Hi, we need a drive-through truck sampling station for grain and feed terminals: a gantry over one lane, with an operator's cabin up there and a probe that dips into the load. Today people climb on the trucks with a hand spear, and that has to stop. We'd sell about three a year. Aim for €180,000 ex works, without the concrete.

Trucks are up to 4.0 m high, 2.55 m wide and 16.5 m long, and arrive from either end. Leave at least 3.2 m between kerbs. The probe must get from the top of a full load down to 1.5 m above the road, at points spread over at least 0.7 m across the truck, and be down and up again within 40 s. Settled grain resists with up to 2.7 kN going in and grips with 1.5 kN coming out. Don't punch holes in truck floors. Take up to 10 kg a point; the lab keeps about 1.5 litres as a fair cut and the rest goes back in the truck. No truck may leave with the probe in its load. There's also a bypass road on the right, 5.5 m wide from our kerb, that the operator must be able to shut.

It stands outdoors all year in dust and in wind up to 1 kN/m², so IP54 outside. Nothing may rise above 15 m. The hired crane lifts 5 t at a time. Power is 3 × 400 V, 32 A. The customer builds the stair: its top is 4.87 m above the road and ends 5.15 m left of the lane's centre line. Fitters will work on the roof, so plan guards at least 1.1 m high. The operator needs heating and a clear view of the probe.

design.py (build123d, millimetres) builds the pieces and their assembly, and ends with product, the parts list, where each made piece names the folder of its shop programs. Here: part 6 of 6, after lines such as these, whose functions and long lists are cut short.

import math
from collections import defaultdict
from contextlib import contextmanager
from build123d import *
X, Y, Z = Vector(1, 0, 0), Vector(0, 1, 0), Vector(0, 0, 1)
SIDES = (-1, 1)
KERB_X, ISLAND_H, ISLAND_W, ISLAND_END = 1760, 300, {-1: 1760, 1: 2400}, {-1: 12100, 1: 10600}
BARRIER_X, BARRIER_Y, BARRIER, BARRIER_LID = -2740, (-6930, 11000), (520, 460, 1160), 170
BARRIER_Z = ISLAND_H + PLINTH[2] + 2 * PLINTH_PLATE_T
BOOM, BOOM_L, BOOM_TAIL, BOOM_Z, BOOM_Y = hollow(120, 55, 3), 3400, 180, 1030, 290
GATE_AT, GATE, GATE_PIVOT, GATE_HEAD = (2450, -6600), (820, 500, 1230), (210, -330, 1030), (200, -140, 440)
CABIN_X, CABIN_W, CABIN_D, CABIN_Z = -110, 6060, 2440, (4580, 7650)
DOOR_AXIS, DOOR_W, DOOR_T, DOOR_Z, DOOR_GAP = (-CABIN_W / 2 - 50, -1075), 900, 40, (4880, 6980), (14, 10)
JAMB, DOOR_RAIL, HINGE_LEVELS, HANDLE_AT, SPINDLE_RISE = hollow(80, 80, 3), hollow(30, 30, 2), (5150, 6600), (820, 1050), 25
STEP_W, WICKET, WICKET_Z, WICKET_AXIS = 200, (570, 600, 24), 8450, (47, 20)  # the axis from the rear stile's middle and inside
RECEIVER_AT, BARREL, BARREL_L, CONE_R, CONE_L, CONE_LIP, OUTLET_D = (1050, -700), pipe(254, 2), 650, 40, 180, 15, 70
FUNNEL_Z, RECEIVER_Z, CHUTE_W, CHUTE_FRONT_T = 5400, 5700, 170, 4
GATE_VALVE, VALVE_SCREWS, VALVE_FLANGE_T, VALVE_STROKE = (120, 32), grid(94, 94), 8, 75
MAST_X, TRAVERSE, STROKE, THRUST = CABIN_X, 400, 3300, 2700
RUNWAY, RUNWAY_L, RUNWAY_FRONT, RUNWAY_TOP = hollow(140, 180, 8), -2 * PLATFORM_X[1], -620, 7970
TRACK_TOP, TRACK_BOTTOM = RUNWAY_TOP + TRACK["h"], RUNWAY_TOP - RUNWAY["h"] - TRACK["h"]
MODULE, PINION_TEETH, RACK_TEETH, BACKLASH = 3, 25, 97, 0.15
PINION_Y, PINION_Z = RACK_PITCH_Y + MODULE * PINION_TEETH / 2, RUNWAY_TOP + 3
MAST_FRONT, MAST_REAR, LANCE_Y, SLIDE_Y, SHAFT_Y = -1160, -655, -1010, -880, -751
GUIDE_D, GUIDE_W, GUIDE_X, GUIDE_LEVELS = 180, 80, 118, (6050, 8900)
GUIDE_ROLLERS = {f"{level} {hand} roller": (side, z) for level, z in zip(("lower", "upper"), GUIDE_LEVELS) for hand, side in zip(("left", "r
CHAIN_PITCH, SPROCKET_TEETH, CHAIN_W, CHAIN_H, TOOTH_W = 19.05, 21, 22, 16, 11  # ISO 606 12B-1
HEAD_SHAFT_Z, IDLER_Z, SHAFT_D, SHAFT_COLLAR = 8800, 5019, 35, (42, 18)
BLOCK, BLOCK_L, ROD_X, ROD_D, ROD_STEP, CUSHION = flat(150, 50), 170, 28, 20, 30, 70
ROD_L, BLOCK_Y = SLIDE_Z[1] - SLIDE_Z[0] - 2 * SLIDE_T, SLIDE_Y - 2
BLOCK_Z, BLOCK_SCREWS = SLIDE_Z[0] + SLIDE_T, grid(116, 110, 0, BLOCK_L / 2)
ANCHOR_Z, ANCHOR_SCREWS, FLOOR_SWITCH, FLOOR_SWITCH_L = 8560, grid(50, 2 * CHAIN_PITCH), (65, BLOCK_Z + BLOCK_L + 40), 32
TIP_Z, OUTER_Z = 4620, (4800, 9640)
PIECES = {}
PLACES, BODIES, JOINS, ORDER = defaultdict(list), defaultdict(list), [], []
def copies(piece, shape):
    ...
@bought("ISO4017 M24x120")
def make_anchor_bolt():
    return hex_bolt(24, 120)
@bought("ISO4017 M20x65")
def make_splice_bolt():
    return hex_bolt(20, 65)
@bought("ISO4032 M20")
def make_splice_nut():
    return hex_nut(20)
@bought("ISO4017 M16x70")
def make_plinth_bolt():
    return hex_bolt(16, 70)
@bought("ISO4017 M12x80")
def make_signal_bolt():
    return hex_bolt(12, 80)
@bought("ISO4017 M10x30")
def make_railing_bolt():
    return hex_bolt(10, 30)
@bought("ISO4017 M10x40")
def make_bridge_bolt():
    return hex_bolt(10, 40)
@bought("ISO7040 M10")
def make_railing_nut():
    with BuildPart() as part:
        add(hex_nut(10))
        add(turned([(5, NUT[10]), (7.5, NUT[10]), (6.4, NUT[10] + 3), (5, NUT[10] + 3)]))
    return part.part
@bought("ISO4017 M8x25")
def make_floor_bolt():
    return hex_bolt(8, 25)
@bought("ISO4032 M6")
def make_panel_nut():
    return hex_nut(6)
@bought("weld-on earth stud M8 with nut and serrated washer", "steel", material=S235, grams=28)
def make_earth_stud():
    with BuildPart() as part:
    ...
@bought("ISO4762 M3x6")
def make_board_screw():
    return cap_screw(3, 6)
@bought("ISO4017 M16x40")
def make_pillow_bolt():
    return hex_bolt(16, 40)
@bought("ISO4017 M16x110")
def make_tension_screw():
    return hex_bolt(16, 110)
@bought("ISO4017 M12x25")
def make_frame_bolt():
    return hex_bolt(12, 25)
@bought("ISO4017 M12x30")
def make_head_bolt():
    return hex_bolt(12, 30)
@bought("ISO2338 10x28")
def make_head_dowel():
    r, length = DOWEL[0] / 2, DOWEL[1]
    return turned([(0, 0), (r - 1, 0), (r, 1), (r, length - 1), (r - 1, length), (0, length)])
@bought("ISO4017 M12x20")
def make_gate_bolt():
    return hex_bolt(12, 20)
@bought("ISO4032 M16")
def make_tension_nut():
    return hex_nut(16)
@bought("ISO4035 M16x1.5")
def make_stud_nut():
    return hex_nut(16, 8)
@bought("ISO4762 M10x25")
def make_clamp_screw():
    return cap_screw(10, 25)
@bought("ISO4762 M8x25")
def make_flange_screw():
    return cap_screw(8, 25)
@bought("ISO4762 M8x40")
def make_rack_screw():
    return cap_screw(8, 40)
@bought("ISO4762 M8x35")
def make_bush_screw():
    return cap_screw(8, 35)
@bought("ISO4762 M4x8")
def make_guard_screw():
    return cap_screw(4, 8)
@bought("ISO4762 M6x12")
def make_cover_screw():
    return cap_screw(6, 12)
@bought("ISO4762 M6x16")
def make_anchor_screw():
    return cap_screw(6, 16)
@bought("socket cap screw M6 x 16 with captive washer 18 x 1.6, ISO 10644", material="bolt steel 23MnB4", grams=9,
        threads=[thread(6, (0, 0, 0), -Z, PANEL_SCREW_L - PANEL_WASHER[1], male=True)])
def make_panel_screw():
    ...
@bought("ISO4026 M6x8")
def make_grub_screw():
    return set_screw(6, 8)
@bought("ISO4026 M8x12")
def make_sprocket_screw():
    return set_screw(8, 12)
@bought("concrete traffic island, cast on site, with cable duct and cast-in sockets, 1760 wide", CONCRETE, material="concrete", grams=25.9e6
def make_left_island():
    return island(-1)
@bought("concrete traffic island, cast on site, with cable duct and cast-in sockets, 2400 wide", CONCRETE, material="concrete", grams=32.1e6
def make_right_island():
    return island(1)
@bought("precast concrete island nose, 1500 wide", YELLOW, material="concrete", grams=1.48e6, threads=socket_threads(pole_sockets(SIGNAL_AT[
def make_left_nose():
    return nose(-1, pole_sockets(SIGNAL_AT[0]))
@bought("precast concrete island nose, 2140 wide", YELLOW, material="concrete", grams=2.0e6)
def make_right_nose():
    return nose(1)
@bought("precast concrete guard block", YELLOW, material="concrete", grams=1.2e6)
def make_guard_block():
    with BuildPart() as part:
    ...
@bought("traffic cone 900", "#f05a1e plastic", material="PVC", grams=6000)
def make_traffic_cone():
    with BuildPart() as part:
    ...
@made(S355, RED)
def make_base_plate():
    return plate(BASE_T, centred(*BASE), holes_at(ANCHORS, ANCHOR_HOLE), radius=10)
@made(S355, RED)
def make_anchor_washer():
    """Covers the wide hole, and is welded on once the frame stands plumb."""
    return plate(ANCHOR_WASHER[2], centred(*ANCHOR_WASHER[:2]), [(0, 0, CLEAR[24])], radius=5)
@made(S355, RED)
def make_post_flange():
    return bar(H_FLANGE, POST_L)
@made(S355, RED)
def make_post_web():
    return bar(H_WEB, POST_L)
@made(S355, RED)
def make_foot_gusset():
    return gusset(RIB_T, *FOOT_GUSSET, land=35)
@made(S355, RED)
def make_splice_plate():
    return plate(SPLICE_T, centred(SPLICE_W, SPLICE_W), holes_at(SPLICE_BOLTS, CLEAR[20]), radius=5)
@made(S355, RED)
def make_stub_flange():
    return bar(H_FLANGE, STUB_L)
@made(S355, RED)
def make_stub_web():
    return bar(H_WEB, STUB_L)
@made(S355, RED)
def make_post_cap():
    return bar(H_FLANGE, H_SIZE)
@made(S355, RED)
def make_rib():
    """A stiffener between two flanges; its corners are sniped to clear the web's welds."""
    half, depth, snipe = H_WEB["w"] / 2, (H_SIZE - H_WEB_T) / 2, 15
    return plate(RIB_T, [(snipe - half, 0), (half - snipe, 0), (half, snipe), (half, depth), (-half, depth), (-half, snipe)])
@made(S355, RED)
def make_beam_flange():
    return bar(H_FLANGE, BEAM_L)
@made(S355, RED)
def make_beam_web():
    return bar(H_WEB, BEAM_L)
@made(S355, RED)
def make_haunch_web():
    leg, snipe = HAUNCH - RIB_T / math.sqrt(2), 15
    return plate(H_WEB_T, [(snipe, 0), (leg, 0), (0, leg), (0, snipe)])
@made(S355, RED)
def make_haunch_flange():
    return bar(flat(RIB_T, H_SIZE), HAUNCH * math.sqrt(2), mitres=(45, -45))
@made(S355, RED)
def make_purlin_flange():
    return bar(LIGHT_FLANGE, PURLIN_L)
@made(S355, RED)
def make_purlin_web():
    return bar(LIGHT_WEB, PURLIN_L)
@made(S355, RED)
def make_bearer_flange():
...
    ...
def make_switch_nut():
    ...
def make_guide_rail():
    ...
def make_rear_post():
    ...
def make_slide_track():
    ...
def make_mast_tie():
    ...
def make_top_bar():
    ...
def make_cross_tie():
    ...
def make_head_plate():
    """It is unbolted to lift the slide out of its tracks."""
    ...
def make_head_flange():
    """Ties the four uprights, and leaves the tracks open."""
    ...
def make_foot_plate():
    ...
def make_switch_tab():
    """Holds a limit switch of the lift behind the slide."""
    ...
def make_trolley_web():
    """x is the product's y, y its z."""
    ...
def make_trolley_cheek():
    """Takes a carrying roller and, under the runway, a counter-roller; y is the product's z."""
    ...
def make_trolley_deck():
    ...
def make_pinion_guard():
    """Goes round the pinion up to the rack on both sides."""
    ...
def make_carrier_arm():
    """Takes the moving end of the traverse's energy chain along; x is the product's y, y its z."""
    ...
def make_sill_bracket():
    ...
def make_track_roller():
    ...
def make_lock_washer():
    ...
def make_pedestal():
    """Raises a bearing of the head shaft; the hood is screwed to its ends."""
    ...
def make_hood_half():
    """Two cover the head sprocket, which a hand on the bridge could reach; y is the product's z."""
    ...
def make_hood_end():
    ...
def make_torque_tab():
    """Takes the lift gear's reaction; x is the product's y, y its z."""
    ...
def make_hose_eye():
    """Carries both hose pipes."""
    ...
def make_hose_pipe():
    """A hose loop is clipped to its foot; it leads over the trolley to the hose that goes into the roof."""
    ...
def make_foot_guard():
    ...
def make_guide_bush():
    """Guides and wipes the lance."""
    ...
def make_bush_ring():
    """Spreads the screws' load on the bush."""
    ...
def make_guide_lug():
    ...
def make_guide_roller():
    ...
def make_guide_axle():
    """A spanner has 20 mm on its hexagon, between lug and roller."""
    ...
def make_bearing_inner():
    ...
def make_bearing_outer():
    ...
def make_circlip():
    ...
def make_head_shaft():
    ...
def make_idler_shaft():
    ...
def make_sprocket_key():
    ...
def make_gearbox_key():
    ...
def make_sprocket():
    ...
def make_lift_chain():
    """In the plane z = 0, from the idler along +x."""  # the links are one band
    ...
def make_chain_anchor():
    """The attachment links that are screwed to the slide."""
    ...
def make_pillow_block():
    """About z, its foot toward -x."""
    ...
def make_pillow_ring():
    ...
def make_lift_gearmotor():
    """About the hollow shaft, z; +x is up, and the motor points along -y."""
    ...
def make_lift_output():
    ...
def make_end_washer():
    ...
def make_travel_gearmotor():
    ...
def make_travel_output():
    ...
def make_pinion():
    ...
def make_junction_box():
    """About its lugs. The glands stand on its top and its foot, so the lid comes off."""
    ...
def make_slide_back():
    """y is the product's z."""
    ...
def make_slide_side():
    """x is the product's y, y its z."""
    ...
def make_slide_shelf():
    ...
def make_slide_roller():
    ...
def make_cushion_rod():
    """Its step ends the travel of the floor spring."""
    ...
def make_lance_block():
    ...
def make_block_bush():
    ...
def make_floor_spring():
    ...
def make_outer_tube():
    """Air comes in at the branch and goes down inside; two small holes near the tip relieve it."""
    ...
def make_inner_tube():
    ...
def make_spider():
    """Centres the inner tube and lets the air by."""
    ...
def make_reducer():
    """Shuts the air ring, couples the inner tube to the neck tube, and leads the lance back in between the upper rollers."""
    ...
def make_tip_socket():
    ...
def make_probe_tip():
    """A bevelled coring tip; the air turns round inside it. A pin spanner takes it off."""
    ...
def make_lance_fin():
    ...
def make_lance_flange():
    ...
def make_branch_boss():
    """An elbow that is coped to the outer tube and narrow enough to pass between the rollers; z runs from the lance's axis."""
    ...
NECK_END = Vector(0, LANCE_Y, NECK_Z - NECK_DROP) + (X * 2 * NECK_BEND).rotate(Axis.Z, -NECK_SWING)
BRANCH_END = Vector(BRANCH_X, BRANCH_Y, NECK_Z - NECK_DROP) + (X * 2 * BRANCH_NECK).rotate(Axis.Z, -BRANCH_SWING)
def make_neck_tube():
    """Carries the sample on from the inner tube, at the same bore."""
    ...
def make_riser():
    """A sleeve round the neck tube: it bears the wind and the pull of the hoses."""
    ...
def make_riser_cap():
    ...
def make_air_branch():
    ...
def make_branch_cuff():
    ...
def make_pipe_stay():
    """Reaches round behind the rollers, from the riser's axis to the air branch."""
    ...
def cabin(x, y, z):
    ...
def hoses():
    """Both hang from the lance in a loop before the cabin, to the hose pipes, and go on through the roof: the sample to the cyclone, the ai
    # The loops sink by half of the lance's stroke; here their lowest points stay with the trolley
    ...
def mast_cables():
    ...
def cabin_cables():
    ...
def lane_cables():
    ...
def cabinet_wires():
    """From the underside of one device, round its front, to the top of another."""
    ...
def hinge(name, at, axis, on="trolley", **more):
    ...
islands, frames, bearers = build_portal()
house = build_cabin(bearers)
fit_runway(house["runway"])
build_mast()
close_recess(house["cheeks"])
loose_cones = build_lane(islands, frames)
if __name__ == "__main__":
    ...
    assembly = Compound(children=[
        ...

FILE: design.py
        *copies("Valve blade", make_valve_blade()),  # Valve blade
        *copies("Column", make_column()),  # Column
        *copies("Column plug", make_column_plug()),  # Column plug
        *copies("Column foot", make_column_foot()),  # Column foot
        *copies("Support ring", make_support_ring()),  # Support ring
        *copies("Return chute", make_return_chute()),  # Return chute
        *copies("Chute front", make_chute_front()),  # Chute front
        *copies("Chute hatch", make_chute_hatch()),  # Chute hatch
        *copies("Chute lid", make_chute_lid()),  # Chute lid
        *copies("Sample spout", make_sample_spout()),  # Sample spout
        *copies("Spreader", make_spreader()),  # Spreader
        *copies("Spreader stay", make_spreader_stay()),  # Spreader stay
        *copies("Sample jar", make_sample_jar()),  # Sample jar
        *copies("Jar ring", make_jar_ring()),  # Jar ring
        *copies("Blower", make_blower()),  # Blower
        *copies("Hose cuff", make_hose_cuff()),  # Hose cuff
        *copies("Enclosure", make_enclosure()),  # Enclosure
        *copies("Mounting panel", make_mounting_panel()),  # Mounting panel
        *copies("Cabinet cover", make_cabinet_cover()),  # Cabinet cover
        *copies("Cover pin", make_cover_pin()),  # Cover pin
        *copies("Cover knuckle", make_cover_knuckle()),  # Cover knuckle
        *copies("Lock housing", make_lock_housing()),  # Lock housing
        *copies("Lock cam", make_lock_cam()),  # Lock cam
        *copies("Filter fan", make_filter_fan()),  # Filter fan
        *copies("Outlet filter", make_outlet_filter()),  # Outlet filter
        *copies("Din rail", make_din_rail()),  # Din rail
        *copies("Breaker row", make_breaker_row()),  # Breaker row
        *copies("Power supply", make_power_supply()),  # Power supply
        *copies("Blower starter", make_blower_starter()),  # Blower starter
        *copies("Barrier contactor", make_barrier_contactor()),  # Barrier contactor
        *copies("Controller", make_controller()),  # Controller
        *copies("Safety relay", make_safety_relay()),  # Safety relay
        *copies("Inverter", make_inverter()),  # Inverter
        *copies("Terminal row", make_terminal_row()),  # Terminal row
        *copies("Brake board", make_brake_board()),  # Brake board
        *copies("Standoff", make_standoff()),  # Standoff
        *copies("Desk", make_desk()),  # Desk
        *copies("Desk apron", make_desk_apron()),  # Desk apron
        *copies("Device pad", make_device_pad()),  # Device pad
        *copies("Backing pad", make_backing_pad()),  # Backing pad
        *copies("Stop button", make_stop_button()),  # Stop button
        *copies("Mains inlet", make_mains_inlet()),  # Mains inlet
        *copies("Light barrier", make_light_barrier()),  # Light barrier
        *copies("Boom scanner", make_boom_scanner()),  # Boom scanner
        *copies("Wicket switch", make_wicket_switch()),  # Wicket switch
        *copies("Carrier end", make_carrier_end()),  # Carrier end

        *copies("Lift carrier end", make_lift_carrier_end()),  # Lift carrier end
        *copies("Camera", make_camera()),  # Camera
        *copies("Console", make_console()),  # Console
        *copies("Heater", make_heater()),  # Heater
        *copies("Runway", make_runway()),  # Runway
        *copies("Runway cap", make_runway_cap()),  # Runway cap
        *copies("Runway track", make_runway_track()),  # Runway track
        *copies("Carrier tray", make_carrier_tray()),  # Carrier tray
        *copies("Rack", make_rack()),  # Rack
        *copies("End stop", make_end_stop()),  # End stop
        *copies("Switch cam", make_switch_cam()),  # Switch cam
        *copies("Buffer", make_buffer()),  # Buffer
        *copies("Travel buffer", make_travel_buffer()),  # Travel buffer
        *copies("Proximity switch", make_proximity_switch()),  # Proximity switch
        *copies("Floor switch", make_floor_switch()),  # Floor switch
        *copies("Switch nut", make_switch_nut()),  # Switch nut
        *copies("Guide rail", make_guide_rail()),  # Guide rail
        *copies("Rear post", make_rear_post()),  # Rear post
        *copies("Slide track", make_slide_track()),  # Slide track
        *copies("Mast tie", make_mast_tie()),  # Mast tie
        *copies("Top bar", make_top_bar()),  # Top bar
        *copies("Cross tie", make_cross_tie()),  # Cross tie
        *copies("Head plate", make_head_plate()),  # Head plate
        *copies("Head flange", make_head_flange()),  # Head flange
        *copies("Foot plate", make_foot_plate()),  # Foot plate
        *copies("Switch tab", make_switch_tab()),  # Switch tab
        *copies("Trolley web", make_trolley_web()),  # Trolley web
        *copies("Trolley cheek", make_trolley_cheek()),  # Trolley cheek
        *copies("Trolley deck", make_trolley_deck()),  # Trolley deck
        *copies("Pinion guard", make_pinion_guard()),  # Pinion guard
        *copies("Carrier arm", make_carrier_arm()),  # Carrier arm
        *copies("Sill bracket", make_sill_bracket()),  # Sill bracket
        *copies("Track roller", make_track_roller()),  # Track roller
        *copies("Lock washer", make_lock_washer()),  # Lock washer
        *copies("Pedestal", make_pedestal()),  # Pedestal
        *copies("Hood half", make_hood_half()),  # Hood half
        *copies("Hood end", make_hood_end()),  # Hood end
        *copies("Torque tab", make_torque_tab()),  # Torque tab
        *copies("Hose eye", make_hose_eye()),  # Hose eye
        *copies("Hose pipe", make_hose_pipe()),  # Hose pipe
        *copies("Foot guard", make_foot_guard()),  # Foot guard
        *copies("Guide bush", make_guide_bush()),  # Guide bush
        *copies("Bush ring", make_bush_ring()),  # Bush ring
        *copies("Guide lug", make_guide_lug()),  # Guide lug
        *copies("Guide roller", make_guide_roller()),  # Guide roller
        *copies("Guide axle", make_guide_axle()),  # Guide axle
        *copies("Bearing inner", make_bearing_inner()),  # Bearing inner
        *copies("Bearing outer", make_bearing_outer()),  # Bearing outer
        *copies("Circlip", make_circlip()),  # Circlip
        *copies("Head shaft", make_head_shaft()),  # Head shaft
        *copies("Idler shaft", make_idler_shaft()),  # Idler shaft
        *copies("Sprocket key", make_sprocket_key()),  # Sprocket key
        *copies("Gearbox key", make_gearbox_key()),  # Gearbox key
        *copies("Sprocket", make_sprocket()),  # Sprocket
        *copies("Lift chain", make_lift_chain()),  # Lift chain
        *copies("Chain anchor", make_chain_anchor()),  # Chain anchor
        *copies("Pillow block", make_pillow_block()),  # Pillow block
        *copies("Pillow ring", make_pillow_ring()),  # Pillow ring
        *copies("Lift gearmotor", make_lift_gearmotor()),  # Lift gearmotor
        *copies("Lift output", make_lift_output()),  # Lift output
        *copies("End washer", make_end_washer()),  # End washer
        *copies("Travel gearmotor", make_travel_gearmotor()),  # Travel gearmotor
        *copies("Travel output", make_travel_output()),  # Travel output
        *copies("Pinion", make_pinion()),  # Pinion
        *copies("Junction box", make_junction_box()),  # Junction box
        *copies("Slide back", make_slide_back()),  # Slide back
        *copies("Slide side", make_slide_side()),  # Slide side
        *copies("Slide shelf", make_slide_shelf()),  # Slide shelf
        *copies("Slide roller", make_slide_roller()),  # Slide roller
        *copies("Cushion rod", make_cushion_rod()),  # Cushion rod
        *copies("Lance block", make_lance_block()),  # Lance block
        *copies("Block bush", make_block_bush()),  # Block bush
        *copies("Floor spring", make_floor_spring()),  # Floor spring
        *copies("Outer tube", make_outer_tube()),  # Outer tube
        *copies("Inner tube", make_inner_tube()),  # Inner tube
        *copies("Spider", make_spider()),  # Spider
        *copies("Reducer", make_reducer()),  # Reducer
        *copies("Tip socket", make_tip_socket()),  # Tip socket
        *copies("Probe tip", make_probe_tip()),  # Probe tip
        *copies("Lance fin", make_lance_fin()),  # Lance fin
        *copies("Lance flange", make_lance_flange()),  # Lance flange
        *copies("Branch boss", make_branch_boss()),  # Branch boss
        *copies("Neck tube", make_neck_tube()),  # Neck tube
        *copies("Riser", make_riser()),  # Riser
        *copies("Riser cap", make_riser_cap()),  # Riser cap
        *copies("Air branch", make_air_branch()),  # Air branch
        *copies("Branch cuff", make_branch_cuff()),  # Branch cuff
        *copies("Pipe stay", make_pipe_stay()),  # Pipe stay
    ])

    product = {
        "name": "Drive-through truck sampling portal",
        "yearly": 3,

        "pieces": PIECES,
        "bodies": {"frame": [], **{name: members for name, members in BODIES.items() if name != "frame"}},
        "joins": JOINS,
        "joints": [
            {"name": "traverse", "type": "slide", "on": "frame", "moves": "trolley", "at": [MAST_X, RUNWAY_FRONT, TRACK_TOP], "axis": [1, 0, 0], "range": [-TRAVERSE, TRAVERSE]},
            {"name": "lift", "type": "slide", "on": "trolley", "moves": "slide", "at": [MAST_X, SLIDE_Y, ANCHOR_Z], "axis": [0, 0, 1], "range": [-STROKE, 0]},
            {"name": "floor spring", "type": "slide", "on": "slide", "moves": "lance", "at": [MAST_X, BLOCK_Y, BLOCK_Z], "axis": [0, 0, 1], "range": [0, CUSHION], "holds_by": "load"},
            hinge("pinion", (MAST_X, PINION_Y, PINION_Z), Z),
            hinge("head shaft", (MAST_X, SHAFT_Y, HEAD_SHAFT_Z), X),
            hinge("idler", (MAST_X, SHAFT_Y, IDLER_Z), X),
            # The guide rollers idle, and turn only while the lance leans on them.
            *[hinge(name, (MAST_X + side * GUIDE_X, LANCE_Y, z), Y) for name, (side, z) in GUIDE_ROLLERS.items()],
            *[hinge(name, (BARRIER_X, y + BOOM_Y, BARRIER_Z + BOOM_Z), -Y, "frame", range=[0, 90]) for name, y in zip(("entry boom", "exit boom"), BARRIER_Y)],
            hinge("gate boom", Vector(*GATE_AT, ISLAND_H) + Vector(*GATE_PIVOT), Y, "frame", range=[0, 90]),
            # Open, the door is held by its magnet; shut, by its lock's bolt in the strike plate.
            hinge("door", (CABIN_X + DOOR_AXIS[0], DOOR_AXIS[1], HINGE_LEVELS[0]), -Z, "frame", range=[0, 90], holds_by="hand"),
            hinge("wicket", cabin(*WICKET_AT, WICKET_Z), Z, "frame", range=[0, 90], holds_by=["Wicket hinge-1", "Wicket leaf-1"]),
            hinge("cabinet door", PLACES["Cover pin"][0].position, Z, "frame", range=[0, 90], holds_by="hand"),
            hinge("cabinet lock", PLACES["Lock cam"][0].position, X, "cabinet door", holds_by=["Lock housing-1", "Lock cam-1"]),
            {"name": "sample gate", "type": "slide", "on": "frame", "moves": "valve blade", "at": [CABIN_X + RECEIVER_AT[0], RECEIVER_AT[1], RECEIVER_Z], "axis": [1, 0, 0], "range": [0, VALVE_STROKE]},
        ],
        "stops": [
            *[{"joint": "traverse", "at": side * TRAVERSE, "between": [f"Trolley web-{k}", f"Travel buffer-{k}"]} for k, side in enumerate(SIDES, 1)],
            {"joint": "lift", "at": -STROKE, "between": ["Slide shelf-1", "Buffer-1"]},
            {"joint": "lift", "at": 0, "between": ["Slide shelf-2", "Buffer-2"]},
            {"joint": "floor spring", "at": 0, "between": ["Lance block-1", "Slide shelf-1"]},
            {"joint": "floor spring", "at": CUSHION, "between": ["Block bush-3", "Cushion rod-1"]},
            {"joint": "door", "at": 0, "between": [house["leaf"], house["holder"]]},
            {"joint": "door", "at": 90, "between": [house["leaf"], house["wall"]]},
            {"joint": "wicket", "at": 0, "between": ["Wicket leaf-1", "Wicket switch-1"]},
            {"joint": "wicket", "at": 90, "between": ["Wicket leaf-1", "Wicket hinge-1"]},
            {"joint": "cabinet door", "at": 0, "between": ["Cabinet cover-1", "Enclosure-1"]},
            {"joint": "cabinet door", "at": 90, "between": ["Cover knuckle-1", "Cover pin-1"]},
        ],
        "couples": [
            {"follows": "pinion", "drive": "traverse", "ratio": -360 / (math.pi * MODULE * PINION_TEETH), "between": ["Pinion-1", "Rack-1"]},
            {"follows": "head shaft", "drive": "lift", "ratio": -360 / (CHAIN_PITCH * SPROCKET_TEETH), "between": ["Sprocket-2", "Chain anchor-1"], "belt": "Lift chain-1"},
            {"follows": "idler", "drive": "head shaft", "between": ["Sprocket-1", "Sprocket-2"], "belt": "Lift chain-1"},
        ],
        "springs": [{"copy": f"Floor spring-{k}", "from": ["lance", [MAST_X + side * ROD_X, BLOCK_Y, BLOCK_Z + BLOCK_L]], "to": ["slide", [MAST_X + side * ROD_X, BLOCK_Y, BLOCK_Z + ROD_L]]} for k, side in enumerate(SIDES, 1)],
        "drives": [
            # Traverse and lift are rated at the inverters' current limits; the geared motors give 2.3 kN and 5.7 kN, and 1.5 times that for a moment.
            {"joint": "traverse", "by": ["Travel gearmotor-1", "Travel output-1"], "rated": 1600, "peak": 3200, "speed": 300, "brake": True},
            {"joint": "lift", "by": ["Lift gearmotor-1", "Lift output-1"], "rated": 3000, "peak": 5400, "speed": 250, "brake": True},
            # Each barrier's motor has a spring brake, which its own control lifts; without power the boom stays where it is.
            {"joint": "entry boom", "by": ["Barrier drive-1", "Barrier hub-1"], "rated": 200, "peak": 300, "speed": 30, "brake": True},
            {"joint": "exit boom", "by": ["Barrier drive-2", "Barrier hub-2"], "rated": 200, "peak": 300, "speed": 30, "brake": True},
            {"joint": "gate boom", "by": ["Gate drive-1", "Gate head-1"], "rated": 1500, "peak": 2200, "speed": 12, "brake": True},
            {"joint": "sample gate", "by": ["Valve body-1", "Valve blade-1"], "rated": 200, "peak": 300, "speed": 40},
        ],
        "tools": [{"on": "Probe tip-1", "at": [MAST_X, LANCE_Y, TIP_Z], "payload_kg": 10}],  # the most that the lance takes in at one point
        "order": ORDER,
        # After welding, the head plate is lined up with the tracks and bolted down, and both dowel holes are drilled and reamed through the pair.
        "tolerances": {"together": [["Head plate", "Head flange"]]},
        "beside": loose_cones,
        # Supply: 3 x 400 V, 32 A from the site, by the mains inlet on the right post to the main switch. 24 V, 10 A from the power supply.
        # Lift motor, 3.4 A: inverter 1. Traverse motor, 1.9 A: inverter 2. Blower, 4.6 A: its starter. Heater, 8.7 A: its breaker. The three
        #   barrier drives, 2 to 4 A: their breakers, then the barrier contactor. Each has its cable from the terminal row; the mast's go
        #   through the energy chain to the junction box.
        # Brakes, 1.2 A and 0.9 A, in the motors' cables, and the gate valve, 1 A: the three outputs of the brake board, switched by the PLC.
        #   The coils drop out against 47 V, in about 40 ms. The PLC reads both brake outputs back, and opens the safety relay if one sticks.
        # Cabinet fan, 0.5 A: the 24 V rail. Boom lamps and boom scanner: their barrier drive, which closes only over a clear road.
        # PLC inputs: two encoders, four limit switches, floor switch, light barrier, camera, console, and each barrier's two end switches.
        # PLC outputs: both inverters, the blower's contactor, the brake board, the signals, and each barrier's open and close, in its control cable.
        # Interlocks: the traverse runs, a boom opens and a signal shows green only while the upper limit switch sees the slide. The lift creeps
        #   at 50 mm/s below 1.6 m, and reverses at the floor switch. The blower has stopped before the gate valve opens.
        # Five stop buttons and the switch of the wicket, the only way onto the roof: the safety relay. It takes the torque off both inverters,
        #   drops the contactors of blower and barriers, and takes the 24 V from the brake board: all five brakes fall in, and the gate valve
        #   springs shut. It is reset at the console, with the wicket's key back in its switch.
        # Earth: a core in each power cable, and wires of their own to the enclosure, its cover, the portal and the trolley.
        "cables": [*hoses(), *mast_cables(), *cabin_cables(), *lane_cables(), *cabinet_wires()],
        "carries": [*[{"on": [f"{deck} grating-1"], "newtons": 3000} for deck in ("Roof", "Landing", "Walkway", "Bridge")], {"on": ["Rung-6"], "newtons": 1500}],
        "spec": {
            "grams": 75_000_000,
            "volts": 400, "watts": 8000, "ip": 54, "hot": {"Heater-1": 105},  # IP54 is that of what stands outdoors, and the heat an estimate
            "flows": [{"of": "air", "bar": 0.25, "in": [MAST_X, LANCE_Y, TIP_Z + 10], "out": list(NECK_END + (MAST_X, 0, 10)), "bore": 30},
                      {"of": "air", "bar": 0.25, "in": list(BRANCH_END + (MAST_X, 0, 10)), "out": [MAST_X, LANCE_Y, TIP_Z + 10], "bore": 5}],
            "work": [{"drive": "lift", "by": "motor", "out": "lift", "travel": STROKE, "newtons": 1500, "rated": 3000}],  # the grain's grip on the way up
            "loads": [{"on": "Probe tip-1", "newtons": THRUST, "way": [0, 0, 1], "at": [MAST_X, LANCE_Y, TIP_Z]}],  # on the way down, where the lance's weight helps
        },
        "show": [
            {"move": {"entry boom": 90}, "seconds": 0.7},
            {"move": {"entry boom": 0, "traverse": -TRAVERSE}, "seconds": 0.7},
            {"move": {"lift": -STROKE}, "seconds": 1.1},
            {"move": {"floor spring": CUSHION}, "seconds": 0.2},
            {"move": {"lift": 0, "floor spring": 0}, "seconds": 0.9},
            {"move": {"traverse": TRAVERSE, "sample gate": VALVE_STROKE}, "seconds": 0.7},
            {"move": {"lift": -STROKE, "sample gate": 0}, "seconds": 1.1},
            {"move": {"lift": 0, "exit boom": 90, "gate boom": 90}, "seconds": 0.9},
            {"move": {"traverse": 0, "exit boom": 0, "gate boom": 0}, "seconds": 0.8},
        ],
    }
